Subject: Air nailer for tongue-and-groove floors

Hello,

We sell tools to floor fitters. Today they knock each board tight with a mallet, then kneel to fasten it. We want a pneumatic flooring nailer that tightens and fastens the board in one action, worked standing, with the grip at least 450 mm above the board. We expect to sell 4,000 a year.

It must drive 16 gauge L-cleats, 1.6 mm thick and 38 to 50 mm long, in glued strips, at 45° through the corner above the tongue. The head has to end below that corner, or the next board won't close. The longest cleat needs about 1200 N over its 50 mm in a dense floor. One load should be at least 100 cleats. Boards are 12.7 to 19 mm thick, and the tongue's top lies 4.5, 6.5 or 8 mm below the finished face. That face must not be marked.

Site air is 5 to 6.3 bar, from hoses with ISO 6150 B couplings, 1/4 in size. The compressors are small, so a shot should take no more than 2 litres of free air.

A mallet blow peaks at about 2 kN, and people will lean on the handle with 250 N. The rooms are full of sawdust. We want 200,000 shots before an overhaul, and a jam must be cleared on site with ordinary keys.

The tool should weigh no more than 5 kg and go into our carrying case, which is 500 x 100 x 600 mm inside. It has to leave the works at 180 euros or less, or we can't sell it at the price that fitters pay now.

How you make it, and who supplies it, is up to you.

Regards

---

**What one shot has to do**

The longest cleat needs 1200 N x 50 mm = 60 J. The blade starts 7.5 mm above the cleat's head and must end beyond the tongue's corner, which makes the stroke 70 mm. The other loads are a 2 kN blow, 250 N on the grip, and a blank shot, when all the energy ends in the tool.

**One blow for tightening and firing**

A trigger would leave the fitter with two actions. So the mallet hits the tool itself, along the 45° drive axis: the blow pushes the board tight and opens the air valve.

The blow could work a small pilot valve that releases a main valve. That means a second set of seals, and the mallet has force to spare. It drives the main valve directly, 7 mm down, until the rubber strike cap lands on the top cover.

The valve is a poppet screwed to an actuator 54 mm across. Air lifts the actuator and presses down on the poppet's head and on the floor of the return cylinder inside it. With the seat sealing at 47 mm, 381 mm² is left, or 240 N at 6.3 bar. That shuts the valve without a spring.

**Bore and air store**

The plug's 5.5 mm passage cannot feed a shot while it lasts, so the body stores about 390 cm³ around the valve and in a hollow side arm. This air expands as the piston runs. With a 57.2 mm bore, the force falls from about 1330 N to 750 N at 6.3 bar. The mean is 1009 N, which gives 70 J. A 50 mm bore would give about 55 J, too little.

**Bringing the blade back**

A coil spring under the piston would add its solid length to the cylinder. Instead, a small return piston on the stem's top runs inside the poppet, in a 19.5 mm bore round a 12.6 mm stem. Line air always presses under it: 174 mm² x 0.5 MPa = 87 N at the lowest pressure. The poppet thus serves as valve and return cylinder, which saves a part and helps the cost.

Spent air leaves through a 3 mm cross hole in the hollow stem. Nothing seals the hole, so some air is lost while the valve is down.

**Nose, fence and board heights**

Two hardened 42CrMo4 plates form the cleat's channel. The gate has the window for the cleats. Its bevelled end stands upright and bears on the board's edge over 76 x 3.5 mm. The blow's horizontal part, 1.41 kN, gives 5.3 MPa there. With two spacers only 2.8 mm of that height bears, at 6.6 MPa. The foot casting stays about 0.8 mm clear of the edge.

The guide plate carries the channel and has a keyway for the dowels. With four screws out it slides off along the drive axis, and the jam lies open.

The O1 steel blade is 1.5 mm thick over the cleat's shank and 2.5 mm beside it, against buckling. I estimate that it buckles at 3 kN, against a static thrust of 1.43 kN, or 1.9 kN with the 65 mm bore called for below. The peak as it hits the cleat is not in these figures and has to be worked out.

An HDPE pad lies on the board. With the pad alone, the drive axis meets the board's edge 8.5 mm below the face. One 2 mm spacer makes that 6.5 mm, two make it 4.5 mm. Separate pads for each board would need more mould tools.

**A magazine that fits the case**

The strip hangs by its heads on a ledge, so all lengths feed alike. A load of 110 cleats is 176 mm long. Room for 200 would add 144 mm at 45°, or 102 mm of tool length, and 443 mm would become 545 mm, too long for the case. A constant-force spring pulls the pusher with 6.6 N over its whole 195 mm. A forked spring finger pushes the last cleat, and its tab lifts it clear for loading.

**Handle**

A T-section arm rises from a saddle, which two L-shaped bolts clamp to the body's side arm. The grip's load acts 107 mm from the arm's centroid: 250 N x 107 mm gives about 13 MPa. That is for a hand at the grip's middle; at its front end the lever is 174 mm and the stress about 22 MPa. The clamp nuts get only 5 Nm, since I estimate 120 MPa in the saddle's 8 mm plate at that torque.

**Processes for 4,000 a year**

The air store is wider than the bores above and below it, so the body needs a core. Two die-cast halves would need costly tools and a long pressure joint. One A356 sand casting, bored from both ends, suits the price better. The handle is sand cast too.

Foot, magazine, magazine cover and top cover are A380 die castings. They need draft, even walls and pockets; foot and magazine are also milled where they locate something. Valve parts, pistons and stem are turned from aluminium bar or tube and hard anodised, with lead-in chamfers for the rings. Nose plates and blade are laser cut, milled, hardened and ground. Cap, bumper and seat ring are moulded rubber. Pad, heel pad and pusher are injection moulded, and the spacers and gasket are die-cut sheet. Bumper plate and finger are laser cut, and the clamp bolts are bent from rod.

O-rings, screws, nuts, washers, dowels, feed spring and air plug are bought.

**Order of assembly**

The poppet goes into the body from below, since its 42 mm flange passes the 43 mm throat and its 50 mm lip does not. The driver follows: stem, blade, pin and drive piston. The return piston is screwed on from above while a 5 mm key holds the stem. Bumper and plate go in from below. Then come gasket, actuator, top cover and cap, and after them the foot, gate and guide plate. The magazine is closed with its feed inside and joined to the nose. Pads, handle and plug come last.

**Check against the brief**

- One action, 45°: met; the blow fires the tool, and the foot's seat sets the angle.
- Grip height: met, 495 mm above the board against 450.
- Cleats per load: met, 110 against 100.
- Driving the longest cleat: to be tested at 6.3 bar. The 70 J against 60 J holds only if the blow keeps the valve open for the whole stroke, and once the cylinder fills, air pushes the valve shut with about 1.2 kN. Missed at 5 bar, where a shot gives about 55 J; it needs at least 5.4 bar. Before release the bore must grow to about 65 mm, where the same sum gives 67 J at 5 bar, and be tested there; that takes more air per shot and loads blade and bumper harder. So wide a bore would cut into the body screws' threads, so the barrel must grow too, and its screws and dowels move outward.
- Head below the corner: met by geometry, since the blade ends at least 0.8 mm past it; the longest cleat also needs the energy above.
- Tongue heights: met, within 0.5 mm for all three.
- No marks: missed when the tool is set down, since the steel nose then touches the floor. A heel pad 6.5 mm deeper would keep it off by 0.6 mm and still clear the subfloor in use. But the tool's weight lies in front of that pad, so the tool would tip forward by about 4° onto the far end of the front pad. Before release a rest has to be worked out that keeps the nose off the floor and the tool steady. In use it is to be tested: with two spacers the fence stands 0.7 mm above the board's face, so it presses on the face's very edge.
- Air coupling: met, with an ISO 6150 B plug in a G 3/8 port.
- Air per shot: to be tested. Filling 190 cm³ at 6.3 bar takes 1.2 litres, and the open exhaust adds to it. With the 65 mm bore it is about 240 cm³ and 1.5 litres, which leaves the exhaust 0.5.
- 2 kN blow: to be tested. The foot's neck over the nose plates is the weak place; I estimate about 92 MPa there.
- 250 N on the grip: the arm meets it at 22 MPa in the worst position, against a yield of about 165 MPa for A356-T6; the clamp's hold is to be tested.
- 200,000 shots in dust: to be tested.
- Jams: met, four screws and two keys, with the magazine left on its strut.
- Mass: 4.2 kg as drawn. The larger body, the valve lock and the rest for setting the tool down have 0.8 kg between them, so the tool must be weighed again with all three.
- Case: met, 443 x 90 x 536 mm in 500 x 100 x 600.
- Cost: not costed, so the 180 euros are not shown; parts, assembly and the tools' share at 4,000 a year must be priced before release, with the changes named above and below. The single body casting, the die castings and the double-duty poppet serve it.

Some weak spots stay open. Nothing prevents a blank shot, which puts 70 J into an NBR bumper of 32 cm³, and about 86 J once the bore is 65 mm. Ordinary soft NBR would not last, so the grade must be hard and proved by firing, with cast polyurethane as the fallback. O1 is not a shock steel, so the blade's tip may chip; unless firing proves it, the blade must change to a shock steel such as S7. The return force is small: I estimate 20 N of ring drag when oiled but up to 105 N dry, more than the 87 N at 5 bar, so the tool must be oiled. A wider return bore that lifts the blade even when dry has to be worked out, along with what it takes from the thrust and the valve's closing force. At 5 bar only about 190 N holds the valve shut. That I can't accept: a hand leaning on the cap, or a fall onto it, can fire a cleat at someone. Before release, a lock that blocks the valve until the foot stands on a board must be built in and tested; it has to withstand the 2 kN blow, and adds cost and mass. How it reaches from the foot up to the valve has to be worked out. The model has none of these changes yet: it still has the 57.2 mm bore, with the barrel, screws and dowels that go with it, the 19.5 mm return bore and the heel pad that lets the nose touch the floor, and it lacks the lock.

design.py (build123d, millimetres) builds the pieces and their assembly, and ends with product, the parts list, where each made piece names the folder of its shop programs. Its other words: bodies: what moves as one, the first standing still; joins: how the copies of a body hold; joints: a tree, each at 0 in the pose drawn; after: joints that move first; holds_by: the pair that keeps a setting, or hand, or load; loose: taken away before the rest moves; stops: copies that meet at the end of a range; springs: their two ends; order: each copy with the way it comes from, and how far; show: about six seconds of the product at work; beside: lies by the product; digs: goes into the ground; limbs: a latch, tab or flap that bends as part of its piece; yearly: how many are made in a year; spec: the ratings, loads, sizes and flows of such a product. Part 1 of 2:

FILE: design.py
"""Mallet-actuated pneumatic flooring nailer for 16 gauge L-cleats, 38 to 50 mm long."""
from functools import cache
from math import asin, atan2, copysign, cos, degrees, pi, radians, sin, sqrt, tan

from build123d import *


# The tool's own frame: w (its Z) runs up the drive axis from the nose, u (its X) along the magazine.
DRIVE_ANGLE = 45
TOOL = Rot(0, -DRIVE_ANGLE, 0)
DRAFT, STOCK = 1.5, 0.6  # STOCK: what a die casting has for machining
LOW = (Align.CENTER, Align.CENTER, Align.MIN)

# Body, with heights from its bottom face
BODY_W, BODY_H, BODY_R, BODY_WALL = 89, 231, 35, 4.5
COLLAR_CORNER, COLLAR_SIDE, COLLAR_H = 31, 36.5, 44
BODY_BOLTS = [(u, y) for u in (-25, 25) for y in (-25, 25)]
FLANK = [(8, 33.8), (59, 14)]  # the reservoir's side, from the barrel to the stub
LOBE_TIP, LOBE_R = 66, 8
STUB_ANGLE, STUB_L, STUB_T, STUB_Y = 10, 107, 23.5, 14  # length, half height, half width
STUB = Pos(70, 0, 127) * Rot(0, STUB_ANGLE, 0)
INLET = STUB * Pos(STUB_L + 3, 0, 7) * Rot(0, 90, 0)
INLET_D, INLET_PITCH, INLET_DEPTH, BOSS_D = 16.662, 1.337, 11, 25  # G 3/8
DRIVE_BORE, THROAT, VALVE_BORE = 57.2, 43, 54
SHOULDER, RESERVOIR = 121, (126, 207)
BODY_PINS, BODY_PIN_D, BODY_PIN_L, BODY_PIN_OUT = [(30.5, 15), (-30.5, -15)], 4, 12, 5  # two dowels centre the cylinder on the nose
COVER_SCREWS = [(u, side * y) for u, y in ((-22, 22), (47, 13)) for side in (-1, 1)]
BODY_BOLT_DEPTH, COVER_SCREW_DEPTH = 17, 12

# Top cover and strike cap
COVER_H, COVER_SEAT, CAP_D, CAP_H = 13.5, 6, 48, 38.5
COVER_FLOOR, RECESS_D = 5.5, 50  # the cap stops on the recess's floor

# Valve
TRAVEL, PLAY, PISTON_PLAY = 7, 0.1, 0.2
LIP_D, LIP_T, LAND_D, TUBE_D, FLANGE_D, FLANGE_Z, POPPET_H = 50, 3, THROAT - 0.6, 26, 42, 86, 104
SEAT_T, SEAT_SQUEEZE, SEAT_KEY = 4.6, 0.6, (38, LIP_T, 3)  # the key: diameter, start and width of the groove that the rubber fills
SPIGOT_D, SPIGOT_H, GASKET_T, GASKET_GAP = 23, 2, 1.5, 1.2
RETURN_BORE, PORT_BORE, GLAND_D, GLAND_H, PORT_Z, PORT_D, STEP_Z = 19.5, 19, 12.7, 8, 13.5, 4, 11
DISC_T, POST_D, POST_H, NECK_D, NECK, VENT_Z, VENT_D, HOLLOW_D, HOLLOW_H = 10, 24, 51, 22.4, (42.5, 48.5), 20.5, 5, 20, 10
VALVE_SCREWS = [(17 * cos(radians(a)), 17 * sin(radians(a))) for a in (0, 120, 240)]
VALVE_SCREW_SEAT, VALVE_SCREW_DEPTH = 6, 11

# Driver
STROKE, PISTON_H, DISH_D, DISH_Z = 70, 23, 53, 8
HUB_D, HUB_H, HUB_FLATS, FLATS_H = 25, 21, 22, 6
HEAD_D, HEAD_H, SLOT_H, PIN_D, PIN_Z = 18, 14, 11, 5, 5.5
STEM_D, STEM_BORE, STEM_SHOULDER, STEM_L, EXHAUST_Z, EXHAUST_D = GLAND_D - PLAY, 5, 131, 144, 31, 3
PISTON_THREAD, STEM_THREAD, KEY_FLATS, KEY_DEPTH = (14, 1), (10, 1), 5.1, 7.5  # a 5 mm key holds the stem while either piston is screwed on
RETURN_H, RETURN_SKIRT, RETURN_NECK, RETURN_FLATS = 18.5, 5, 17.5, 15  # it clears the shut poppet's floor even when the bumper is squeezed solid
BLADE_T, BLADE_B, BLADE_HEAD, BLADE_TIP = 1.5, 6.6, 16, -2  # the tip's w at the bumper: it sinks the cleat's head below the tongue's root
RIB_T, RIB_Y, REBATE_R = 2.5, -0.5, 2  # beside the cleat's shank the blade is thicker, against buckling
BLADE_SLOT, SLOT_U = RIB_T + 0.5, (BLADE_T - RIB_T) / 2  # the slot lets the blade find its channel
PLATE_T, PLATE_HOLE, BUMPER_D, BUMPER_HOLE = 2.28, 27, 51, 34

# O-ring grooves: bore and cord of the ring, then diameter, start and width of the groove
# The driver's three sliding rings are squeezed lightly, so that the return piston lifts it at the lowest pressure
PISTON_SEAL = (52.5, 2.5, 52.7, 2.5, 3.3)
ACTUATOR_SEAL = (48, 3.5, 48.1, 2.7, 4.6)
GLAND_SEAL = (12.5, 2.5, 17.1, 3, 3.2)
RETURN_SEAL = (16, 1.8, 16.3, 6.3, 2.4)
STEM_SEAL = (12.5, 1.5, 15, 1.5, 2)

# Where the stack stands at rest, along w
POPPET_W = BODY_W + SHOULDER - LIP_T - SEAT_T + SEAT_SQUEEZE
ACTUATOR_W = POPPET_W + POPPET_H + GASKET_GAP
COVER_W = BODY_W + BODY_H
CAP_W = COVER_W + COVER_FLOOR + TRAVEL
PISTON_W = BODY_W + SHOULDER - PISTON_H
STEM_W = PISTON_W - HUB_H
RETURN_W = STEM_W + STEM_SHOULDER - RETURN_SKIRT
BLADE_W = BLADE_TIP + STROKE
BLADE_L = STEM_W + SLOT_H - BLADE_W
BUMPER_H = PISTON_W - STROKE - BODY_W - PLATE_T

# Nose: guide plate and gate
GUIDE_T, GATE_T, CHANNEL_T, CHANNEL_B = 4.6, 2.8, 1.7, 7
GATE_U = CHANNEL_T / 2
GUIDE_U, SEAT_U = GATE_U - GUIDE_T, GATE_U + GATE_T
NOSE_W, NOSE_SHOULDER, NOSE_TOP, TONGUE_Y = -GUIDE_U, 34, 84, 13
FENCE_Y, FENCE_LAND = 38, 0.35
NOSE_SCREWS, MAGAZINE_SCREWS = [(20, -19), (20, 19)], [(26, -8), (68, -8)]  # w, y
# Two dowels in the magazine line up track, gate and channel. The guide plate slides off them along a keyway, to clear a jam
NOSE_PINS, DOWEL_D, DOWEL_L, DOWEL_OUT, KEYWAY_T = [(34.5, -8), (54, -8)], 3, 10, 4.3, 1.8

# Foot and pad, in the floor's frame
FOOT_Y, WAIST_Y, WAIST, HEEL_X, TOE_X = 45, 40, (26, 91.5), -116.5, 120
HEEL_Z, SOLE_Z, WAIST_Z, TOE_Z, DECK_Z, EAR_X = 12, 14, 22, 27, 34.5, 0.3
FOOT_WALL, FLANGE_W, SCOOP_U, FOOT_HOLE = 4.5, 82, 5, 31
# Over the notch for the nose plates each cheek is solid across its width; from there it tapers to the wall, and a brace backs its inner edge
CHEEK_U, CHEEK_W, BRACE_U, BRACE_Y = -0.7, (31, 74), -9, 18.5
NOTCH_R, GATE_CHAMFER = 1.5, 1.6  # the notch's root is round, and the gate's shoulders clear it
LUG_AT, LUG_R, LUG_Y = (83.5, 38), 9, (6.6, 11)  # a clevis: the strut's screw works in shear, and its lock nut is only snug
PAD_X, PAD_T, PAD_SINK, PAD_NOTCH, PAD_SCREWS = 1.2, 6.35, 1.5, (10, 5.5), [(x, y) for x in (13.5, 104.5) for y in (-32, 32)]
# The 1/4 in pad suits 19 mm boards, whose tongue lies 8 below the face; one spacer over it suits 6.5, and two suit the 4.5 of 12.7 mm boards
SPACER_T, SPACERS_AT = 2, (-112, 100)  # they come loose with the tool, and lie behind it
HEEL_SCREWS, HEEL_PAD_X, HEEL_PAD_Y, HEEL_SINK = [(-100, -20), (-100, 20)], -93, 29, 5
GAP_END, GAP_Y, LIP_U = 15, 14.9, (32, 36.5)  # the gap for the magazine and the points of long cleats

# Magazine
MAG_END, MAG_W, MAG_Y, MAG_CLIP = 267, (19.3, 74), (-13, 10), 14
TRACK_B, LEDGE_W, HEAD_GROOVE = 3.3, 59, 3.2  # the cleats hang by their heads on the ledge
FLUTE_U, FLUTE_W, FLUTE_R, FLUTE_DEPTH = (35, 248), 39, 12.3, 8
STRUT_Y, STRUT_ROOT, STRUT_ANGLE, STRUT_B = 6.5, 123, 60, 12.5  # half width at the eye; u of its front edge at the magazine
TRACK_SCREWS, TRACK_SCREW_SEAT = [(73, 68), (254, 68)], 7.5
RACE_W, RACE_B, RACE_Y, RACE_END, RUN_B = 42, 21, 7, 261, 6.8  # the pusher's channel and slot

# Feed
FEED, KNOB_U, KNOB_L, KNOB_W, KNOB_Y, KNOB_WALL = 195, 36, 30, (33, 63.5), (10.3, 28), 2
KNOB_SCREWS, PEG_D, RUN_START = (5, 25), RUN_B - 0.4, 12.5
FINGER_T, FINGER_B, FINGER_R, FINGER_HOOK, FINGER_GAP = 0.38, 16, 1.6, 3.1, 0.75  # the gap keeps the hooks out of the blade's way
FORK, PRONG_B, TAB_B, TAB_L, TAB_LEAN, TAB_CURL, TAB_LIFT = 16, 4.5, 5, 17, 20, 150, 6.5  # the tab lifts the finger out of the track, to load and unload
SPRING_W, SPRING_B, SPRING_T, COIL_D, ANCHOR_U = 56, 9.5, 0.15, 14, 24
CLEAT_L, CLEAT_T = 38, 1.6

# Handle, with its origin on the stub's and its axes those of the floor
SADDLE = Rot(0, STUB_ANGLE - DRIVE_ANGLE, 0)
SADDLE_S, SADDLE_T, SADDLE_Y, SADDLE_DROP = (-3, 76), 8, (-25, 24), 35
CLAMP_S, ROD_D, ROD_THREAD, WASHER_T = (9, 63), 6, 20, 1.6
CLAMP_Y, CLAMP_T = -STUB_Y - ROD_D / 2, -STUB_T - ROD_D / 2
CLAMP_TOP, CLAMP_END = STUB_T + SADDLE_T + 11.5, SADDLE_Y[1] + 11.5
ARM_S, ARM_LEAN, ARM_X, ARM_DEPTH, ARM_WEB, ARM_FLANGE = 32.5, 32, -47.5, 35, 8, (6, 20)
GRIP_X, GRIP_Z, GRIP_B = (-22, 112), (301, 333.5), 25


def xz(place, u, w):
    """A point of a tilted frame, as seen from the side."""
    p = (place * Pos(u, 0, w)).position
    return p.X, p.Z


def side_view(y=0):
    """The XZ plane at y; its normal points to the viewer."""
    return Plane.XZ.offset(-y)


def outline(points):
    """A face through (x, y) or (x, y, corner radius)."""
    with BuildSketch() as sketch:
        Polygon(*[p[:2] for p in points], align=None)
        for x, y, r in (p for p in points if len(p) > 2):
            fillet(sketch.vertices().sort_by_distance((x, y, 0))[0], r)
    face = sketch.face()
    return face if face.normal_at().Z > 0 else -face


def rect(x0, x1, y0, y1, r=0):
    return outline([(x, y, r) if r else (x, y) for x, y in ((x0, y0), (x1, y0), (x1, y1), (x0, y1))])


def prism(face, plane, depth, taper=0):
    """A face laid on a plane and drawn along its normal; taper is the draft, which narrows it."""
    with BuildPart() as part:
        extrude(plane * face, depth)
        if taper:
            draft([f for f in part.faces() if abs(f.normal_at().dot(plane.z_dir)) < 0.01], plane, taper if depth > 0 else -taper)
    return part.part


def slab(face, width, r, least=0):
    """A side view with draft to both sides of the parting at y = 0; edges longer than least are rounded."""
    with BuildPart() as part:
        add(prism(face, Plane.XZ, width / 2, DRAFT))
        fillet([e for e in part.faces().sort_by(Axis.Y)[0].edges() if e.length > least], r)
        mirror(about=Plane.XZ)
    return part.part


def turned(profile):
    """A profile of (diameter, z) revolved about Z."""
    with BuildPart() as part:
        revolve(Plane.XZ * outline([(d / 2, z) for d, z in profile]), Axis.Z)
    return part.part


def recess(d, root, start, width):
    """What a grooving tool takes between the diameter d and the root."""
    return turned([(d, start), (root, start), (root, start + width), (d, start + width)])


def groove(seal, d):
    return recess(d, *seal[2:])


def drilled(at, along, d, depth, tap=0, tap_depth=0, countersink=0, ream=0):
    """A drilled hole with its point; a thread is drawn at its major diameter."""
    d = ream or d
    mouth = [(countersink, -1), (countersink, 0), (d, (countersink - d) / 2)] if countersink else [(tap or d, -1)]
    thread = [(tap, tap_depth), (d, tap_depth)] if tap else []
    return Plane(at, z_dir=along) * turned([(0, -1), *mouth, *thread, (d, depth), (0, depth + 0.3 * d)])


TAP_DRILL = {3: 2.5, 4: 3.3, 5: 4.2, 6: 5}
UP, DOWN, BACK, FORTH = (0, 0, 1), (0, 0, -1), (0, 1, 0), (0, -1, 0)


def hole(at, along, d, depth, **more):
    return dict(at=tuple(at), along=tuple(along), d=d, depth=depth, **more)


def tapped(at, along, size, depth):
    return hole(at, along, TAP_DRILL[size], depth + size * 0.6, tap=size, tap_depth=depth)


def dowel_seat(at, along, d, depth):
    """Reamed for a press fit."""
    return hole(at, along, d - 0.2, depth + 1.5, ream=d - 0.02)


def in_tool(u, y, w):
    return (TOOL * Pos(u, y, w)).position


AXIS_U, AXIS_W = in_tool(1, 0, 0), in_tool(0, 0, 1)


# ---- Body

def lobe(wall=0):
    """Reservoir and stub in one; with a wall, the room inside them."""
    top = RESERVOIR[1] if wall else BODY_H + 2 * LOBE_R
    tip, end, high = LOBE_TIP - wall, STUB_L - 2 * wall, STUB_T - wall
    root, low = xz(STUB, -8.3 - wall, high)[1], xz(STUB, -2, -high)
    side = [(0, top), (tip, top), (tip, root, 2 + wall), (*xz(STUB, end, high), 15 - wall)]
    side += [(*xz(STUB, end, -high), 8)] if wall else [(*xz(STUB, end, -40), 9), (*xz(STUB, 83, -high), 12)]
    plan = [(FLANK[0][0], FLANK[0][1] - wall), (FLANK[1][0], STUB_Y - wall, 20), (200, STUB_Y - wall)]
    with BuildPart() as part:
        add(prism(outline([*side, (*low, 40), (0, low[1])]), Plane.XZ, 40, 1))
        mirror(about=Plane.XZ)
        add(prism(outline(plan + [(p[0], -p[1], *p[2:]) for p in plan[::-1]]), Plane.XY, 300), mode=Mode.INTERSECT)
        rim = [e for e in part.edges() if abs(e.center().Y) > 5 and e.center().X > FLANK[0][0] + 0.1 and e.center().Z < top - 1]
        fillet([e for e in rim if abs(e.tangent_at().Z) < 0.9999 or abs(e.center().X - tip) < 1 and e.center().Z > root], 4 if wall else LOBE_R)
    return part.part


def collar_outline():
    c, s = COLLAR_CORNER, COLLAR_SIDE
    with BuildSketch() as sketch:
        with BuildLine():
            for turn in (0, 90, 180, 270):
                ThreePointArc(*[Vector(p).rotate(Axis.Z, turn) for p in ((c, -c), (s, 0), (c, c))])
        make_face()
        fillet(sketch.vertices(), 5)
    return sketch.face()


@cache
def body_outside(stock=0):
    with BuildPart() as collar:
        extrude(Pos(0, 0, -stock) * collar_outline(), COLLAR_H + stock)
        add(turned([(0, -5), (92, -5), (92, COLLAR_H - 15), (2 * BODY_R - 2, COLLAR_H + 1), (0, COLLAR_H + 1)]), mode=Mode.INTERSECT)
        fillet([e for e in collar.faces().filter_by(GeomType.CONE).edges() if e.geom_type == GeomType.BSPLINE], 3)
    with BuildPart() as boss:
        add(turned([(0, 0), (BOSS_D - 0.6, 0), (BOSS_D + 1.4, -12), (0, -12)]))
        fillet(boss.edges().sort_by(Axis.Z)[-1], 2)
    with BuildPart() as body:
        Cylinder(BODY_R, BODY_H + 2 * LOBE_R + 5, rotation=(0, 0, 180), align=LOW)
        add(lobe())
        fillet(body.edges(Select.NEW).filter_by(lambda e: e.center().Z < BODY_H + LOBE_R), 6)
        split(bisect_by=Plane.XY.offset(BODY_H + stock), keep=Keep.BOTTOM)
        add([collar.part, INLET * boss.part])
        fillet(body.edges().filter_by(GeomType.CIRCLE).filter_by_position(Axis.Z, COLLAR_H - 2, COLLAR_H), 3)
        flank = Vector(*FLANK[1]) - Vector(*FLANK[0])
        label = Plane((33.5, -FLANK[0][1] - flank.Y * (33.5 - FLANK[0][0]) / flank.X, 138), x_dir=(flank.X, -flank.Y, 0), z_dir=(flank.Y, flank.X, 0))
        panels = [prism(rect(-13, 13, -18, 18, 3), label.offset(-1), 1.8, 30), STUB * prism(rect(2, 92, -8.5, 8.5, 2), side_view(-STUB_Y - 1), -1.7, 30)]
        add(panels + [p.mirror(Plane.XZ) for p in panels], mode=Mode.SUBTRACT)
    return body.part


@cache
def body_room():
    # The cored reservoir round the poppet and in the stub
    with BuildPart() as room:
        add(lobe(BODY_WALL))
        Cylinder(BODY_R - 1, RESERVOIR[0], align=LOW, mode=Mode.SUBTRACT)
        with Locations((0, 0, RESERVOIR[0])):
            Cylinder(BODY_R - BODY_WALL, RESERVOIR[1] - RESERVOIR[0], align=LOW)
    return room.part


LOWER_BORE = [(DRIVE_BORE + 1.6, 0), (DRIVE_BORE, 2), (DRIVE_BORE, SHOULDER), (THROAT + 0.8, SHOULDER), (THROAT, SHOULDER + 0.4), (THROAT, RESERVOIR[0] + 1)]
UPPER_BORE = [(VALVE_BORE + 1.6, BODY_H), (VALVE_BORE, BODY_H - 2), (VALVE_BORE, RESERVOIR[1] - 1)]
BODY_HOLES = [tapped((*p, 0), UP, 6, BODY_BOLT_DEPTH) for p in BODY_BOLTS] + [tapped((*p, BODY_H), DOWN, 4, COVER_SCREW_DEPTH) for p in COVER_SCREWS]
BODY_HOLES += [dowel_seat((*p, 0), UP, BODY_PIN_D, BODY_PIN_L - BODY_PIN_OUT) for p in BODY_PINS]
BODY_HOLES += [hole(INLET.position, -Plane(INLET).z_dir, 15, 23, tap=INLET_D, tap_depth=20.5, pitch=INLET_PITCH)]


def holes(rows):
    return [drilled(**{k: v for k, v in row.items() if k != "pitch"}) for row in rows]


def make_body():
    with BuildPart() as body:
        add(body_outside())
        add(body_room(), mode=Mode.SUBTRACT)
        add(turned([(0, 0), *LOWER_BORE, *UPPER_BORE[::-1], (0, BODY_H)]), mode=Mode.SUBTRACT)
        add(holes(BODY_HOLES), mode=Mode.SUBTRACT)
    return body.part


def make_top_cover():
    lean = radians(21.5)  # of the flanks, which leave the barrel at a tangent
    start, tip = (BODY_R * sin(lean), BODY_R * cos(lean)), BODY_R / cos(lean) - LOBE_TIP * tan(lean)
    half = [(28.5, 5), (23, 17), (10, 26.5), (11.5, 29.3), (38, 18.5), (40, 4), (55, 4)]
    pocket = half + [(u, -y) for u, y in half[::-1]]
    with BuildSketch() as pear:
        with BuildLine():
            ThreePointArc(start, (-BODY_R, 0), (start[0], -start[1]))
            Polyline(start, (LOBE_TIP, tip), (LOBE_TIP, -tip), (start[0], -start[1]))
        make_face()
        fillet(pear.vertices().group_by(Axis.X)[-1], LOBE_R)
    with BuildSketch() as slots:  # core the rim from below
        for first, span in ((78, 38), (154, 52), (244, 38)):
            with BuildLine() as arc:
                CenterArc((0, 0), 30.2, first, span)
            SlotArc(arc.edge(), 3.6)
    with BuildPart() as cover:
        add(prism(pear.face(), Plane.XY, COVER_H, 3))
        fillet(cover.faces().sort_by(Axis.Z)[-1].edges(), 2)
        split(bisect_by=Plane((LOBE_TIP, 0, 6), z_dir=(2, 0, 3)), keep=Keep.BOTTOM)
        add(turned([(0, 0), (POST_D + 1, 0), (POST_D + 1.4, COVER_FLOOR), (RECESS_D - 0.8, COVER_FLOOR), (RECESS_D, COVER_H), (0, COVER_H)]), mode=Mode.SUBTRACT)
        for u, y in COVER_SCREWS:  # each head lies in a notch that opens outward
            outward = Pos(u, y) * Rot(0, 0, copysign(135 if u < 0 else 68.5, y))
            add(outward * prism(rect(-4.5, 20, -4.5, 4.5, 4.4), Plane.XY.offset(COVER_SEAT), COVER_H, -3), mode=Mode.SUBTRACT)
            add(Pos(u, y) * turned([(0, 0), (4.5, 0), (4.8, COVER_SEAT), (0, COVER_SEAT)]), mode=Mode.SUBTRACT)
        add([prism(outline(pocket), Plane.XY, 9.5, 3), prism(rect(54, 62, -8, 8, 2), Plane.XY, 4.5, 3)], mode=Mode.SUBTRACT)
        add([prism(slot, Plane.XY, 7.5, 3) for slot in slots.faces()], mode=Mode.SUBTRACT)
    return cover.part


def make_strike_cap():
    # A bead in its socket snaps into the neck of the actuator's post
    bead = [ACTUATOR_W + z - CAP_W for z in NECK]
    socket, top = POST_D - 0.8, ACTUATOR_W + POST_H - CAP_W
    with BuildPart() as cap:
        add(turned([(socket, 0), (CAP_D, 0), (CAP_D - 1.5, CAP_H), (0, CAP_H), (0, top), (socket, top), (socket, bead[1]), (NECK_D, sum(bead) / 2), (socket, bead[0])]))
        fillet(cap.edges().sort_by(Axis.Z)[-1], 2.5)
    return cap.part


# ---- Valve

POPPET_TOP = POPPET_H + GASKET_GAP + SPIGOT_H
POPPET_HOLES = [hole((-TUBE_D / 2, 0, PORT_Z), (1, 0, 0), PORT_D, TUBE_D + 1)] + [tapped((*p, POPPET_H), DOWN, 4, VALVE_SCREW_DEPTH) for p in VALVE_SCREWS]
POPPET_HEAD = [(TUBE_D, 11), (LAND_D, 9), (LAND_D, LIP_T), (LIP_D, LIP_T), (LIP_D, 0)]
POPPET_FLANGE = [(SPIGOT_D - PLAY, POPPET_TOP), (SPIGOT_D - PLAY, POPPET_H), (FLANGE_D, POPPET_H), (FLANGE_D, FLANGE_Z)]
POPPET_MOUTHS = [(GLAND_D + 1, 0), (GLAND_D, 1)], [(RETURN_BORE + 1, POPPET_TOP), (RETURN_BORE, POPPET_TOP - 1.5)]

def make_poppet():
    bore = [(GLAND_D, GLAND_H), (PORT_BORE, GLAND_H), (PORT_BORE, STEP_Z), (RETURN_BORE, STEP_Z)]
    with BuildPart() as poppet:
        add(turned([*POPPET_FLANGE, (TUBE_D, FLANGE_Z), *POPPET_HEAD, *POPPET_MOUTHS[0], *bore, *POPPET_MOUTHS[1][::-1]]))
        add([recess(THROAT, *SEAT_KEY), groove(GLAND_SEAL, GLAND_D - 1)], mode=Mode.SUBTRACT)
        add(holes(POPPET_HOLES), mode=Mode.SUBTRACT)
    return poppet.part


SEAT_FACE = [(LIP_D, LIP_T), (LIP_D, LIP_T + SEAT_T - 1.4), (THROAT + 2, LIP_T + SEAT_T), (LAND_D, LIP_T + SEAT_T)]


def make_seat_ring():
    """Bonded on the poppet's lip and keyed into its head: it seals on the body's shoulder, and cushions the valve as it shuts."""
    root, start, width = SEAT_KEY
    with BuildPart() as seat:
        add(turned([*SEAT_FACE, (LAND_D, start + width), (root, start + width), (root, start)]))
    return seat.part

ACTUATOR_HOLES = [hole((0, -POST_D / 2, VENT_Z), BACK, VENT_D, POST_D + 1)]
VENT_BORE, VENT_DEPTH, SINK_D = 8, 24, 8
DISC_D = VALVE_BORE - PISTON_PLAY
ACTUATOR_POST = [(POST_D - 2, POST_H), (POST_D, POST_H - 1), (POST_D, DISC_T), (DISC_D - 1, DISC_T), (DISC_D, DISC_T - 0.5)]
ACTUATOR_DISC = [(DISC_D - 1, 0), (DISC_D, 0.5)]
ACTUATOR_HOLLOW = [(SPIGOT_D, 0), (SPIGOT_D, SPIGOT_H), (HOLLOW_D, SPIGOT_H), (HOLLOW_D, 4), (HOLLOW_D - 2, 6), (HOLLOW_D - 2, HOLLOW_H)]


def make_actuator():
    with BuildPart() as actuator:
        add(turned([(0, POST_H), *ACTUATOR_POST, *ACTUATOR_DISC[::-1], *ACTUATOR_HOLLOW, (0, HOLLOW_H)]))
        add([groove(ACTUATOR_SEAL, VALVE_BORE), recess(POST_D + 1, NECK_D, NECK[0], NECK[1] - NECK[0]), drilled((0, 0, 0), UP, VENT_BORE, VENT_DEPTH)], mode=Mode.SUBTRACT)
        with Locations(*[(*p, DISC_T) for p in VALVE_SCREWS]):
            CounterBoreHole(4.5 / 2, SINK_D / 2, DISC_T - VALVE_SCREW_SEAT)
        add(holes(ACTUATOR_HOLES), mode=Mode.SUBTRACT)
    return actuator.part


GASKET_D = (SPIGOT_D + 0.2, FLANGE_D + 3)


def make_gasket():
    with BuildPart() as gasket:
        Cylinder(GASKET_D[1] / 2, GASKET_T, align=LOW)
        Hole(GASKET_D[0] / 2)
        with Locations(*VALVE_SCREWS):
            Hole(4.5 / 2)
    return gasket.part


# ---- Driver

PISTON_D, SOCKET_Z, THREAD_TOP = DRIVE_BORE - PISTON_PLAY, HEAD_H - HUB_H, HUB_H + DISH_Z
PISTON_HUB = [(HUB_D - 1, -HUB_H), (HUB_D, 0.5 - HUB_H), (HUB_D, 0), (PISTON_D - 1, 0), (PISTON_D, 0.5)]
PISTON_RIM = [(PISTON_D - 1, PISTON_H), (PISTON_D, PISTON_H - 0.5)]


def make_drive_piston():
    inside = [(DISH_D, PISTON_H), (DISH_D, DISH_Z), (PISTON_THREAD[0], DISH_Z), (PISTON_THREAD[0], SOCKET_Z), (HEAD_D, SOCKET_Z), (HEAD_D, -HUB_H)]
    with BuildPart() as piston:
        add(turned(PISTON_HUB + PISTON_RIM[::-1] + inside))
        add(groove(PISTON_SEAL, DRIVE_BORE), mode=Mode.SUBTRACT)
        with Locations((0, 0, -HUB_H)), GridLocations(HUB_FLATS + 5, 0, 2, 1):
            Box(5, HUB_D, FLATS_H, align=LOW, mode=Mode.SUBTRACT)
    return piston.part


STEM_HOLES = [hole((-HEAD_D / 2, 0, PIN_Z), (1, 0, 0), PIN_D, HEAD_D + 1), hole((0, -STEM_D / 2, EXHAUST_Z), BACK, EXHAUST_D, STEM_D + 1)]
STEM_RELIEFS = [(STEM_D, HEAD_H, 2), (8.6, STEM_SHOULDER, 2)]
STEM = [(STEM_THREAD[0] - 1.4, STEM_L), (STEM_THREAD[0], STEM_L - 0.7), (STEM_THREAD[0], STEM_SHOULDER), (STEM_D - 0.6, STEM_SHOULDER), (STEM_D, STEM_SHOULDER - 1), (STEM_D, THREAD_TOP),
        (PISTON_THREAD[0], THREAD_TOP - 0.7), (PISTON_THREAD[0], HEAD_H), (HEAD_D - PLAY, HEAD_H), (HEAD_D - PLAY, 0)]


def make_stem():
    # Turned from tube, so the exhaust bore runs right through and also vents at the nose
    with BuildPart() as stem:
        add(turned([*STEM, (STEM_BORE, 0), (STEM_BORE, STEM_L)]))
        add([recess(HEAD_D, *relief) for relief in STEM_RELIEFS], mode=Mode.SUBTRACT)
        with Locations((SLOT_U, 0)):
            Box(BLADE_SLOT, 2 * HEAD_D, SLOT_H, align=LOW, mode=Mode.SUBTRACT)
        with BuildSketch(Plane.XY.offset(STEM_L)):
            RegularPolygon(KEY_FLATS / 2, 6, major_radius=False)
        extrude(amount=-KEY_DEPTH, mode=Mode.SUBTRACT)
        add(holes(STEM_HOLES), mode=Mode.SUBTRACT)
    return stem.part


RETURN_OUTSIDE = [(RETURN_NECK, 0), (RETURN_NECK, 4), (RETURN_BORE - PLAY, 4.7), (RETURN_BORE - PLAY, RETURN_H)]
RETURN_SOCKET = [(GLAND_D + 0.8, 0), (GLAND_D, 1), (GLAND_D, RETURN_SKIRT)]


def make_return_piston():
    with BuildPart() as piston:
        add(turned([*RETURN_OUTSIDE, (STEM_THREAD[0], RETURN_H), (STEM_THREAD[0], RETURN_SKIRT), *RETURN_SOCKET[::-1]]))
        add([groove(RETURN_SEAL, RETURN_BORE), groove(STEM_SEAL, STEM_D)], mode=Mode.SUBTRACT)
        with BuildSketch(Plane.XY.offset(RETURN_H)):  # a hexagon, which a socket reaches down the body
            Circle(RETURN_BORE)
            RegularPolygon(RETURN_FLATS / 2, 6, major_radius=False, mode=Mode.SUBTRACT)
        extrude(amount=-FLATS_H, mode=Mode.SUBTRACT)
    return piston.part


BLADE_EYE, REBATE_L = BLADE_L - SLOT_H + PIN_Z, BLADE_L - SLOT_H
BLADE = [(w, side * b / 2, *r) for side in (-1, 1) for w, b, *r in [(0, BLADE_B), (BLADE_L - SLOT_H, BLADE_B, 3), (BLADE_L - SLOT_H + 3, BLADE_HEAD), (BLADE_L, BLADE_HEAD)][::-side]]


def make_blade():
    """Lies flat, with its tip at x = 0."""
    with BuildPart() as blade:
        extrude(outline(BLADE), RIB_T)
        add(prism(rect(-5, REBATE_L, RIB_Y, BLADE_HEAD, REBATE_R), Plane.XY.offset(BLADE_T), RIB_T), mode=Mode.SUBTRACT)
        with Locations((BLADE_EYE, 0)):
            Hole((PIN_D + 0.6) / 2)  # wide, so that the slot's floor takes the thrust and not the pin
    return blade.part


def make_bumper():
    """Its foot grips the bore; above that it has room to bulge, until it has given 10 mm."""
    with BuildPart() as bumper:
        add(turned([(BUMPER_HOLE, 0), (DRIVE_BORE + 0.8, 0), (DRIVE_BORE + 0.6, 3), (BUMPER_D + 1.5, 6), (BUMPER_D, BUMPER_H), (BUMPER_HOLE + 1.5, BUMPER_H)]))
        fillet(bumper.edges().group_by(Axis.Z)[-1], 1.5)
    return bumper.part


def make_bumper_plate():
    with BuildPart() as plate:
        Cylinder(DRIVE_BORE / 2 - 0.2, PLATE_T, align=LOW)
        Hole(PLATE_HOLE / 2)
    return plate.part


# ---- Nose. The plates lie flat: x is w, and z points to -u.

NOSE = [(NOSE_W, FOOT_Y), (NOSE_SHOULDER, FOOT_Y), (NOSE_SHOULDER, TONGUE_Y - 0.5, 0.5), (NOSE_TOP, TONGUE_Y - 0.5, 2)]
NOSE_HOLES = [(*p, 5.5) for p in NOSE_SCREWS] + [(*p, 4.5) for p in MAGAZINE_SCREWS]
RIB_CHANNEL_T, RIB_CHANNEL_Y, KEYWAY_B = CHANNEL_T + RIB_T - BLADE_T, RIB_Y + 0.2, DOWEL_D + PLAY
KEYWAY_W, KEYWAY_Y = NOSE_PINS[0][0] - 1, NOSE_PINS[0][1]
EASE = 0.3  # by which the window is wider than the track
SILL_W, GATE_LEDGE, WINDOW_Y = 9, LEDGE_W - EASE, TRACK_B + EASE
WINDOW = [(SILL_W, -EASE), (GATE_LEDGE, -EASE), (GATE_LEDGE, -WINDOW_Y), (LEDGE_W + HEAD_GROOVE, -WINDOW_Y), (LEDGE_W + HEAD_GROOVE, WINDOW_Y), (SILL_W, WINDOW_Y)]
# Ramps at the window's sill and ledge lead the cleat's point and head into the channel: w of the edge, depth there, and both sides
RAMP_ANGLE, RAMPS = 20, [(SILL_W, 1.2, -EASE, WINDOW_Y), (GATE_LEDGE, 0.8, -WINDOW_Y, 0)]


def nose_plate(thickness, tip=()):
    half = [*tip, *NOSE]
    with BuildPart() as plate:
        extrude(outline([(w, -y, *r) for w, y, *r in half] + half[::-1]), thickness)
        for w, y, d in NOSE_HOLES:
            with Locations((w, y)):
                Hole(d / 2)
    return plate.part


def make_guide_plate():
    with BuildPart() as plate:
        add(nose_plate(GUIDE_T))
        extrude(rect(0, NOSE_TOP + 1, -CHANNEL_B / 2, CHANNEL_B / 2), CHANNEL_T, mode=Mode.SUBTRACT)
        extrude(rect(0, NOSE_TOP + 1, -CHANNEL_B / 2, RIB_CHANNEL_Y), RIB_CHANNEL_T, mode=Mode.SUBTRACT)  # for the blade's rib
        extrude(rect(KEYWAY_W - KEYWAY_B / 2, NOSE_TOP + 5, KEYWAY_Y - KEYWAY_B / 2, KEYWAY_Y + KEYWAY_B / 2, 1.2), KEYWAY_T, mode=Mode.SUBTRACT)
    return plate.part


def gate_blank():
    with BuildPart() as gate:
        add(nose_plate(GATE_T, [(0, FENCE_Y)]))
        extrude(outline(WINDOW), GATE_T, mode=Mode.SUBTRACT)
    return gate.part


GATE_HOLES = [hole((*p, GATE_T + 0.2), DOWN, KEYWAY_B, GATE_T + 1) for p in NOSE_PINS]
GATE_SHOULDERS = [(-FOOT_Y - 5, -TONGUE_Y - 0.5), (TONGUE_Y + 0.5, FOOT_Y + 5)]


def make_gate():
    bevel = GATE_T - FENCE_LAND
    with BuildPart() as gate:
        add(gate_blank())
        extrude(Plane.XZ * outline([(0, 0), (bevel, 0), (0, bevel)]), FOOT_Y, both=True, mode=Mode.SUBTRACT)
        for w, depth, y0, y1 in RAMPS:
            add(prism(outline([(w - depth / tan(radians(RAMP_ANGLE)), GATE_T), (w, GATE_T - depth), (w, GATE_T)]), side_view(y1), y1 - y0), mode=Mode.SUBTRACT)
        for y0, y1 in GATE_SHOULDERS:
            add(prism(outline([(NOSE_SHOULDER - GATE_CHAMFER, 0), (NOSE_SHOULDER, 0), (NOSE_SHOULDER, GATE_CHAMFER)]), side_view(y1), y1 - y0), mode=Mode.SUBTRACT)
        add(holes(GATE_HOLES), mode=Mode.SUBTRACT)
    return gate.part


# ---- Foot

CAST_SEAT = SEAT_U - STOCK
FOOT_PARTING = [(HEEL_X, HEEL_Z + 2.5), (HEEL_X + 2.5, HEEL_Z), (HEEL_Z - 28 * sqrt(2), HEEL_Z), xz(TOOL, CAST_SEAT, 28), xz(TOOL, CAST_SEAT, NOSE_W + 0.5), (EAR_X - 0.3, 6.2), (EAR_X, SOLE_Z), (TOE_X, SOLE_Z)]
NOTCH_U, SEAT_END = GUIDE_U - 0.2, -42


def foot_flanks(wall=0):
    """The foot's cross section, whose sides lean in toward the body."""
    side = [(FOOT_Y - wall, 0), (FOOT_Y - 1.6 - wall, DECK_Z), (COLLAR_SIDE - 1 - wall, 92)]
    with BuildPart() as part:
        with BuildSketch(Plane.YZ):
            with BuildLine():
                ThreePointArc(*side)
                Polyline(side[2], (0, side[2][1]), (0, 0), side[0])
            make_face()
            mirror(about=Plane.YZ)
        extrude(amount=150, both=True)
    return part.part


def foot_gap():
    """The opening for the magazine, up to the flange's underside."""
    lip = xz(TOOL, LIP_U[1], MAG_W[1] + 1)
    side = [(-70, 0), (GAP_END, 0), (GAP_END - 1, DECK_Z + 1), (lip[0] + 2, DECK_Z + 1), lip, xz(TOOL, LIP_U[0], MAG_W[1] + 1), xz(TOOL, LIP_U[0], FLANGE_W), xz(TOOL, -10, FLANGE_W)]
    with BuildPart() as gap:
        extrude(Plane.XZ * outline(side), 20, both=True)
        add(prism(rect(-100, 100, -GAP_Y, GAP_Y), Plane.XY, 90, 1.2), mode=Mode.INTERSECT)
    return gap.part


@cache
def foot_hollow():
    # What the lower die cores out
    step, under = NOSE_SHOULDER - STOCK, Plane.XY.offset(SOLE_Z - 1)
    wedge = [(HEEL_X + 4, 0), (HEEL_X + 5, 22.5, 2), xz(TOOL, -40.5, FLANGE_W), xz(TOOL, -7, FLANGE_W), xz(TOOL, -3, FLANGE_W + 2), (*xz(TOOL, 1, FLANGE_W + 2), 1.5),
             xz(TOOL, 1, CHEEK_W[1]), xz(TOOL, CHEEK_U, step), (*xz(TOOL, CAST_SEAT, step), 0.5), xz(TOOL, CAST_SEAT, -CAST_SEAT)]
    deck = [(-25, 0), (22.5, 0), (22, 21.5, 1), (14, 21.5), (-4, DECK_Z - 4, 10), (DECK_Z - 4 - CHEEK_W[0] * sqrt(2), DECK_Z - 4, 3), xz(TOOL, 0, CHEEK_W[0])]
    brace = [(2, step), (NOTCH_U + 0.5, step), (BRACE_U, step + 10), (BRACE_U, FLANGE_W + 3), (2, FLANGE_W + 3)]
    with BuildPart() as braces:
        extrude(Plane.XZ * outline([xz(TOOL, *p) for p in brace]), FOOT_Y, both=True)
        add(prism(rect(-100, 100, -BRACE_Y, BRACE_Y), Plane.XY, 70, -DRAFT), mode=Mode.INTERSECT)
    with BuildPart() as hollow:
        extrude(Plane.XZ * outline(deck), FOOT_Y, both=True)
        add(prism(rect(-100, 100, -22.8, 22.8), Plane.XY, 40, -1.5), mode=Mode.SUBTRACT)
        extrude(Plane.XZ * outline(wedge), FOOT_Y, both=True)
        add(braces.part, mode=Mode.SUBTRACT)
        add(foot_flanks(FOOT_WALL), mode=Mode.INTERSECT)
        add([prism(rect(18, 23, -20, 20, 2), under, 8, 3), prism(rect(96, 116, -41, 41, 3), under, 9.5, 3)])
        add([prism(rect(30, 92, y0, y1, 2), under, 4.5, 3) for y0, y1 in ((-36, -20), (-16, 16), (20, 36))])
        for x, y, z in [(*p, HEEL_Z) for p in HEEL_SCREWS] + [(*p, SOLE_Z) for p in PAD_SCREWS]:  # bosses with cored leads
            lead = 3 if x < 0 else 4.4
            add(Pos(x, y, z) * turned([(lead, 0), (10, 0), (11.4, 20), (0, 20), (0, 9), (lead - 0.7, 9)]), mode=Mode.SUBTRACT)
        add(foot_gap())
    return hollow.part


@cache
def foot_casting():
    top, (x, z) = BODY_W + STOCK, LUG_AT
    side = [*FOOT_PARTING, (TOE_X - 0.4, TOE_Z, 2), (WAIST[1] + 0.2, TOE_Z, 2), (WAIST[1], WAIST_Z, 1.5), (WAIST[0], WAIST_Z, 1), (WAIST[0] - 0.2, 25.5, 2), (15, 25.5, 10), (-3, DECK_Z, 20),
            (SCOOP_U * sqrt(2) - DECK_Z, DECK_Z, 14), (*xz(TOOL, SCOOP_U, FLANGE_W), 9), xz(TOOL, 40, FLANGE_W), xz(TOOL, 40, top), xz(TOOL, SEAT_END + 1, top), xz(TOOL, SEAT_END, BODY_W), (HEEL_X + 0.4, 26, 2)]
    brow = [(18, 42), (COLLAR_CORNER, COLLAR_CORNER + 1, 8), (COLLAR_SIDE + 3, 0, 85), (COLLAR_CORNER, -COLLAR_CORNER - 1, 8), (18, -42), (50, -42), (50, 42)]
    toe = [(TOE_X + 5, 30), (TOE_X + 0.3, 30), (TOE_X + 0.3, FOOT_Y + 0.2, 6), (100, FOOT_Y + 0.2), (100, 50), (TOE_X + 5, 50)]
    with BuildPart() as lug:
        extrude(side_view() * outline([(x - LUG_R - 1.5, WAIST_Z - 1), (x + LUG_R + 1.5, WAIST_Z - 1), (x + LUG_R - 0.4, z + LUG_R, 8.5), (x - LUG_R + 0.4, z + LUG_R, 8.5)]), -30)
        add(prism(rect(60, 100, LUG_Y[0] - 1, LUG_Y[1] + 1), Plane.XY.offset(WAIST_Z - 1), 30, 1.2), mode=Mode.INTERSECT)
    with BuildPart() as foot:
        extrude(Plane.XZ * outline(side), FOOT_Y + 1, both=True)
        add(foot_flanks(), mode=Mode.INTERSECT)
        flank = foot.edges().filter_by(lambda e: abs(e.center().Y) > 30 and e.center().Z > WAIST_Z)
        fillet([e for e in flank if e.center().dot(AXIS_W) < FLANGE_W + 0.1 or e.center().X < HEEL_X + 20], 1.5)
        for face in (rect(*WAIST, WAIST_Y, 60, 2), outline(toe)):
            cut = prism(face, Plane.XY.offset(SOLE_Z), 20, -DRAFT)
            add([cut, cut.mirror(Plane.XZ)], mode=Mode.SUBTRACT)
        add(TOOL * prism(outline(brow), Plane.XY.offset(FLANGE_W - 1), 20), mode=Mode.SUBTRACT)
        add(TOOL * prism(rect(-TONGUE_Y + 1, TONGUE_Y - 1, MAG_W[1] + 1, FLANGE_W + 2), Plane.YZ.offset(LIP_U[0]), LIP_U[1] - LIP_U[0]))
        add([lug.part, lug.part.mirror(Plane.XZ)])
        add(foot_hollow(), mode=Mode.SUBTRACT)
    return foot.part


FOOT_HOLES = [hole(in_tool(*p, BODY_W), -AXIS_W, 6.6, 10) for p in BODY_BOLTS] + [hole(in_tool(*p, BODY_W), -AXIS_W, BODY_PIN_D + PLAY, 8) for p in BODY_PINS]
FOOT_HOLES += [tapped(in_tool(SEAT_U, y, w), AXIS_U, 5, 10.5) for w, y in NOSE_SCREWS]
FOOT_HOLES += [tapped((*p, SOLE_Z), UP, 6, 16) for p in PAD_SCREWS] + [tapped((*p, HEEL_Z), UP, 4, 21) for p in HEEL_SCREWS]
FOOT_HOLES += [hole((LUG_AT[0], -LUG_Y[1], LUG_AT[1]), BACK, 5.5, 2 * LUG_Y[1] + 1, countersink=11.3)]


def make_foot():
    with BuildPart() as foot:
        add(foot_casting())
        add(TOOL * prism(rect(SEAT_END, 50, -50, 50), Plane.XY.offset(BODY_W), 5), mode=Mode.SUBTRACT)
        add(TOOL * prism(outline([(NOTCH_U, 0), (SEAT_U, 0), (SEAT_U, NOSE_SHOULDER, NOTCH_R), (NOTCH_U, NOSE_SHOULDER)]), side_view(50), 100), mode=Mode.SUBTRACT)
        add(at(w=MAG_W[1]) * turned([(0, 0), (FOOT_HOLE, 0), (FOOT_HOLE, 20), (0, 20)]), mode=Mode.SUBTRACT)
        for y0, y1 in ((-25, -LUG_Y[1]), (-LUG_Y[0], LUG_Y[0]), (LUG_Y[1], 25)):
            add(prism(rect(LUG_AT[0] - 12, LUG_AT[0] + 12, y0, y1), Plane.XY.offset(TOE_Z + 1), 30), mode=Mode.SUBTRACT)
        add(holes(FOOT_HOLES), mode=Mode.SUBTRACT)
    return foot.part


PAD_HALF = [(*PAD_NOTCH, 3), (PAD_X, PAD_NOTCH[1]), (PAD_X, FOOT_Y, 1), (WAIST[0], FOOT_Y, 1), (WAIST[0], WAIST_Y, 2), (WAIST[1], WAIST_Y, 2), (WAIST[1], FOOT_Y, 1), (TOE_X, FOOT_Y, 6)]
PAD = [(x, -y, *r) for x, y, *r in PAD_HALF] + PAD_HALF[::-1]

def make_pad():
    """Its top lies at z = 0."""
    pockets = [(x0, x1, y0, y1) for x0, x1 in ((24, 45), (48, 70), (73, 94)) for y0, y1 in ((-36, -13.5), (-10.5, 10.5), (13.5, 36))]
    with BuildPart() as pad:
        add(prism(outline(PAD), Plane.XY, -PAD_T, 2))
        for pocket in [*pockets, (97, 116, -22, 22), (5, 21, -22, -9), (5, 21, 9, 22)]:
            add(prism(rect(*pocket, 2), Plane.XY, -3, 2), mode=Mode.SUBTRACT)
        for p in PAD_SCREWS:
            add(Pos(*p, -PAD_T) * turned([(0, 0), (13.7, 0), (13.44, PAD_SINK), (6.6, PAD_SINK + 3.42), (6.6, PAD_T), (0, PAD_T)]), mode=Mode.SUBTRACT)
    return pad.part


def make_spacer():
    # Goes between foot and pad, for thinner boards
    with BuildPart() as spacer:
        extrude(outline(PAD), SPACER_T)
        with Locations(*PAD_SCREWS):
            Hole(6.6 / 2)
    return spacer.part


def make_heel_pad():
    # Its top lies at z = 0
    with BuildPart() as pad:
        add(prism(rect(HEEL_X, HEEL_PAD_X, -HEEL_PAD_Y, HEEL_PAD_Y, 2), Plane.XY, -HEEL_Z, 1))
        add(prism(rect(HEEL_X + 3.5, HEEL_PAD_X - 3, 3 - HEEL_PAD_Y, HEEL_PAD_Y - 3, 1.5), Plane.XY, 3 - HEEL_Z, 1.5), mode=Mode.SUBTRACT)
        add([Pos(*p) * turned([(0, 0), (12.6, 0), (13.2, 2 - HEEL_Z), (0, 2 - HEEL_Z)]) for p in HEEL_SCREWS])
        for p in HEEL_SCREWS:
            add(Pos(*p, -HEEL_Z) * turned([(0, 0), (9.4, 0), (8.96, HEEL_SINK), (4.6, HEEL_SINK + 2.18), (4.5, HEEL_Z), (0, HEEL_Z)]), mode=Mode.SUBTRACT)
    return pad.part


# ---- Magazine, in the tool's frame

EYE = xz(TOOL.inverse(), *LUG_AT)


def magazine_outline(front):
    return [(front, MAG_W[0]), (MAG_END - MAG_CLIP, MAG_W[0], 2), (MAG_END, MAG_W[0] + MAG_CLIP + 1, 2), (MAG_END, MAG_W[1], 1.5), (front, MAG_W[1])]

def flute(r):
    with BuildPart() as part:
        with BuildSketch(Plane.XY.offset(FLUTE_W)), Locations((sum(FLUTE_U) / 2, MAG_Y[0] + FLUTE_DEPTH - FLUTE_R)):
            SlotCenterToCenter(FLUTE_U[1] - FLUTE_U[0], 2 * r)
            split(bisect_by=Plane.XZ.offset(FLUTE_R - FLUTE_DEPTH - MAG_Y[0]))
        revolve(axis=Axis((0, MAG_Y[0] + FLUTE_DEPTH - FLUTE_R, FLUTE_W), (1, 0, 0)))
    return part.part


def strut_edge(w, inward=0):
    """The strut's front edge at the height w, or a line so far inside it."""
    return STRUT_ROOT + inward / sin(radians(STRUT_ANGLE)) - (MAG_W[0] - w) / tan(radians(STRUT_ANGLE)), w


@cache
def magazine_casting():
    front, band, low, (u, w) = SEAT_U - STOCK, LEDGE_W + HEAD_GROOVE, MAG_W[0], EYE
    foot = [(*strut_edge(w + 7), 5), (u - 4, w + 10.5, 7.5), (u - 11, w - 3, 7.5), (*strut_edge(w - 21, STRUT_B), 2)]
    root = [(105, low + 3), (105, low + 0.4), (*strut_edge(low + 0.4), 4.5), *foot, (*strut_edge(low + 0.4, STRUT_B), 12), (152, low + 0.4), (152, low + 3)]
    with BuildPart() as strut:
        add(prism(outline(root), Plane.XZ, -MAG_Y[0], DRAFT))
        ramp = [(0, 30), (MAG_Y[0], 30), (MAG_Y[0], low), (-STRUT_Y, w + 14), (-STRUT_Y, -60), (0, -60)]
        add(prism(outline(ramp), Plane.YZ, 200), mode=Mode.INTERSECT)
        add(prism(outline([strut_edge(7), *foot, strut_edge(7, STRUT_B)]), Plane.XZ, -STRUT_Y, DRAFT))  # ends under the points of long cleats
    with BuildPart() as pockets:
        add(prism(rect(24, MAG_END - MAG_CLIP, 22.3, LEDGE_W - 2.5, 3), Plane.XZ, 9.5, 3))
        add(prism(outline([(MAG_END - MAG_CLIP + 2.5, 27.5), (MAG_END - 3, 36.5), (MAG_END - 3, LEDGE_W - 2.5), (MAG_END - MAG_CLIP + 2.5, LEDGE_W - 2.5)]), Plane.XZ, 9.5, 3))
        add(flute(FLUTE_R + 4.5), mode=Mode.SUBTRACT)
        add([prism(rect(6.5, 21.5, 22.3, LEDGE_W - 2.5, 2), Plane.XZ, 3.8, 3), prism(rect(7.5, 18, RACE_W - 4, RACE_W + 4, 2), Plane.XZ, 9.5, 3)])
        for rib in (RACE_W - (FINGER_B - PRONG_B) / 2, RACE_W + (FINGER_B - PRONG_B) / 2):  # the finger's prongs and the cleats slide on these
            add(prism(rect(0, MAG_END, rib - 1.25, rib + 1.25), Plane.XZ, 10, -3), mode=Mode.SUBTRACT)
        add(prism(rect(6, MAG_END - 2, LEDGE_W + 0.4, band - 0.4), Plane.XZ, 7, 3))
        for u0, u1, deep in ((6.5, 21.5, 7), (24, 68, 12), (78, 160, 12), (163, 249, 12), (259, MAG_END - 3, 12)):
            add(prism(rect(u0, u1, band + 2.5, MAG_W[1] - 3, 1.5), side_view(TRACK_B), deep, 3))
        add([Plane((p[0], TRACK_B, p[1]), z_dir=FORTH) * turned([(0, 0), (3.2, 0), (2.5, 11), (0, 11)]) for p in TRACK_SCREWS])
        add(prism(outline([strut_edge(19.5, 3), strut_edge(w + 4.5, 3), (u + 7, w + 4.5), (u + 5.5, w - 4), (u + 1, w - 8.5), strut_edge(w - 16, STRUT_B - 3), strut_edge(19.5, STRUT_B - 3)]), side_view(STRUT_Y), STRUT_Y + 3.5, 3))
        add(Plane((u, STRUT_Y, w), z_dir=FORTH) * turned([(0, 0), (5, 0), (4, 10), (0, 10)]))
    with BuildPart() as magazine:
        add(prism(outline(magazine_outline(front)), Plane.XZ, -MAG_Y[0], DRAFT))
        fillet([e for e in magazine.faces().sort_by(Axis.Y)[0].edges() if e.center().X > SEAT_U + 1], 1.2)
        add(prism(outline([(front, band), (MAG_END, band), (MAG_END, MAG_W[1], 1.5), (front, MAG_W[1])]), Plane.XZ, -TRACK_B))
        add(strut.part)
        add([flute(FLUTE_R), pockets.part], mode=Mode.SUBTRACT)
    return magazine.part


MAGAZINE_HOLES = [tapped((SEAT_U, y, w), (1, 0, 0), 4, 11) for w, y in MAGAZINE_SCREWS] + [tapped((u, TRACK_B, w), FORTH, 4, 18) for u, w in TRACK_SCREWS]
MAGAZINE_HOLES += [hole((EYE[0], STRUT_Y, EYE[1]), FORTH, 5.5, 2 * STRUT_Y + 1)]
MAGAZINE_HOLES += [dowel_seat((SEAT_U, y, w), (1, 0, 0), DOWEL_D, DOWEL_L - DOWEL_OUT) for w, y in NOSE_PINS]


def make_magazine():
    with BuildPart() as magazine:
        add(magazine_casting())
        split(bisect_by=Plane.YZ.offset(SEAT_U))
        add(prism(rect(0, MAG_END + 1, LEDGE_W, LEDGE_W + HEAD_GROOVE), Plane.XZ, TRACK_B), mode=Mode.SUBTRACT)
        add(holes(MAGAZINE_HOLES), mode=Mode.SUBTRACT)
    return magazine.part


def pusher_race():
    # The channel for the finger, and the slot for its tab and the knob
    with BuildPart() as race:
        add(prism(rect(-5, RACE_END, RACE_W - RACE_B / 2, RACE_W + RACE_B / 2, 3), side_view(TRACK_B), TRACK_B - RACE_Y, 3))
        add(prism(rect(RUN_START, KNOB_U + KNOB_SCREWS[1] + PEG_D / 2 + FEED, RACE_W - RUN_B / 2, RACE_W + RUN_B / 2, 2), side_view(RACE_Y), RACE_Y - MAG_Y[1]))
    return race.part


COVER_HOLES = [tapped((ANCHOR_U, MAG_Y[1], SPRING_W), FORTH, 3, 8)]


@cache
def magazine_cover_casting():
    # Closes the track from the far side
    with BuildPart() as cover:
        add(prism(outline(magazine_outline(SEAT_U + 0.3)), side_view(TRACK_B), TRACK_B - MAG_Y[1], DRAFT))
        add(prism(rect(KNOB_U - 6, KNOB_U, RACE_W + RUN_B / 2 + 1, SPRING_W - SPRING_B / 2 - 0.7, 1), side_view(MAG_Y[1]), -3, DRAFT))  # the knob's stop
        add(pusher_race(), mode=Mode.SUBTRACT)
        for u, w in TRACK_SCREWS:
            add(Plane((u, TRACK_B, w), z_dir=BACK) * turned([(0, 0), (4.5, 0), (4.7, TRACK_SCREW_SEAT - TRACK_B), (8, TRACK_SCREW_SEAT - TRACK_B), (8.4, 7), (0, 7)]), mode=Mode.SUBTRACT)
    return cover.part


def make_magazine_cover():
    with BuildPart() as cover:
        add(magazine_cover_casting())
        add(holes(COVER_HOLES), mode=Mode.SUBTRACT)
    return cover.part


# ---- Feed

FINGER_Y = RACE_Y - 0.25  # the finger's outer face, where the knob's pegs end
COIL_U, COIL_Y = KNOB_U + KNOB_WALL + 0.4 + COIL_D / 2, MAG_Y[1] + COIL_D / 2 + 0.05
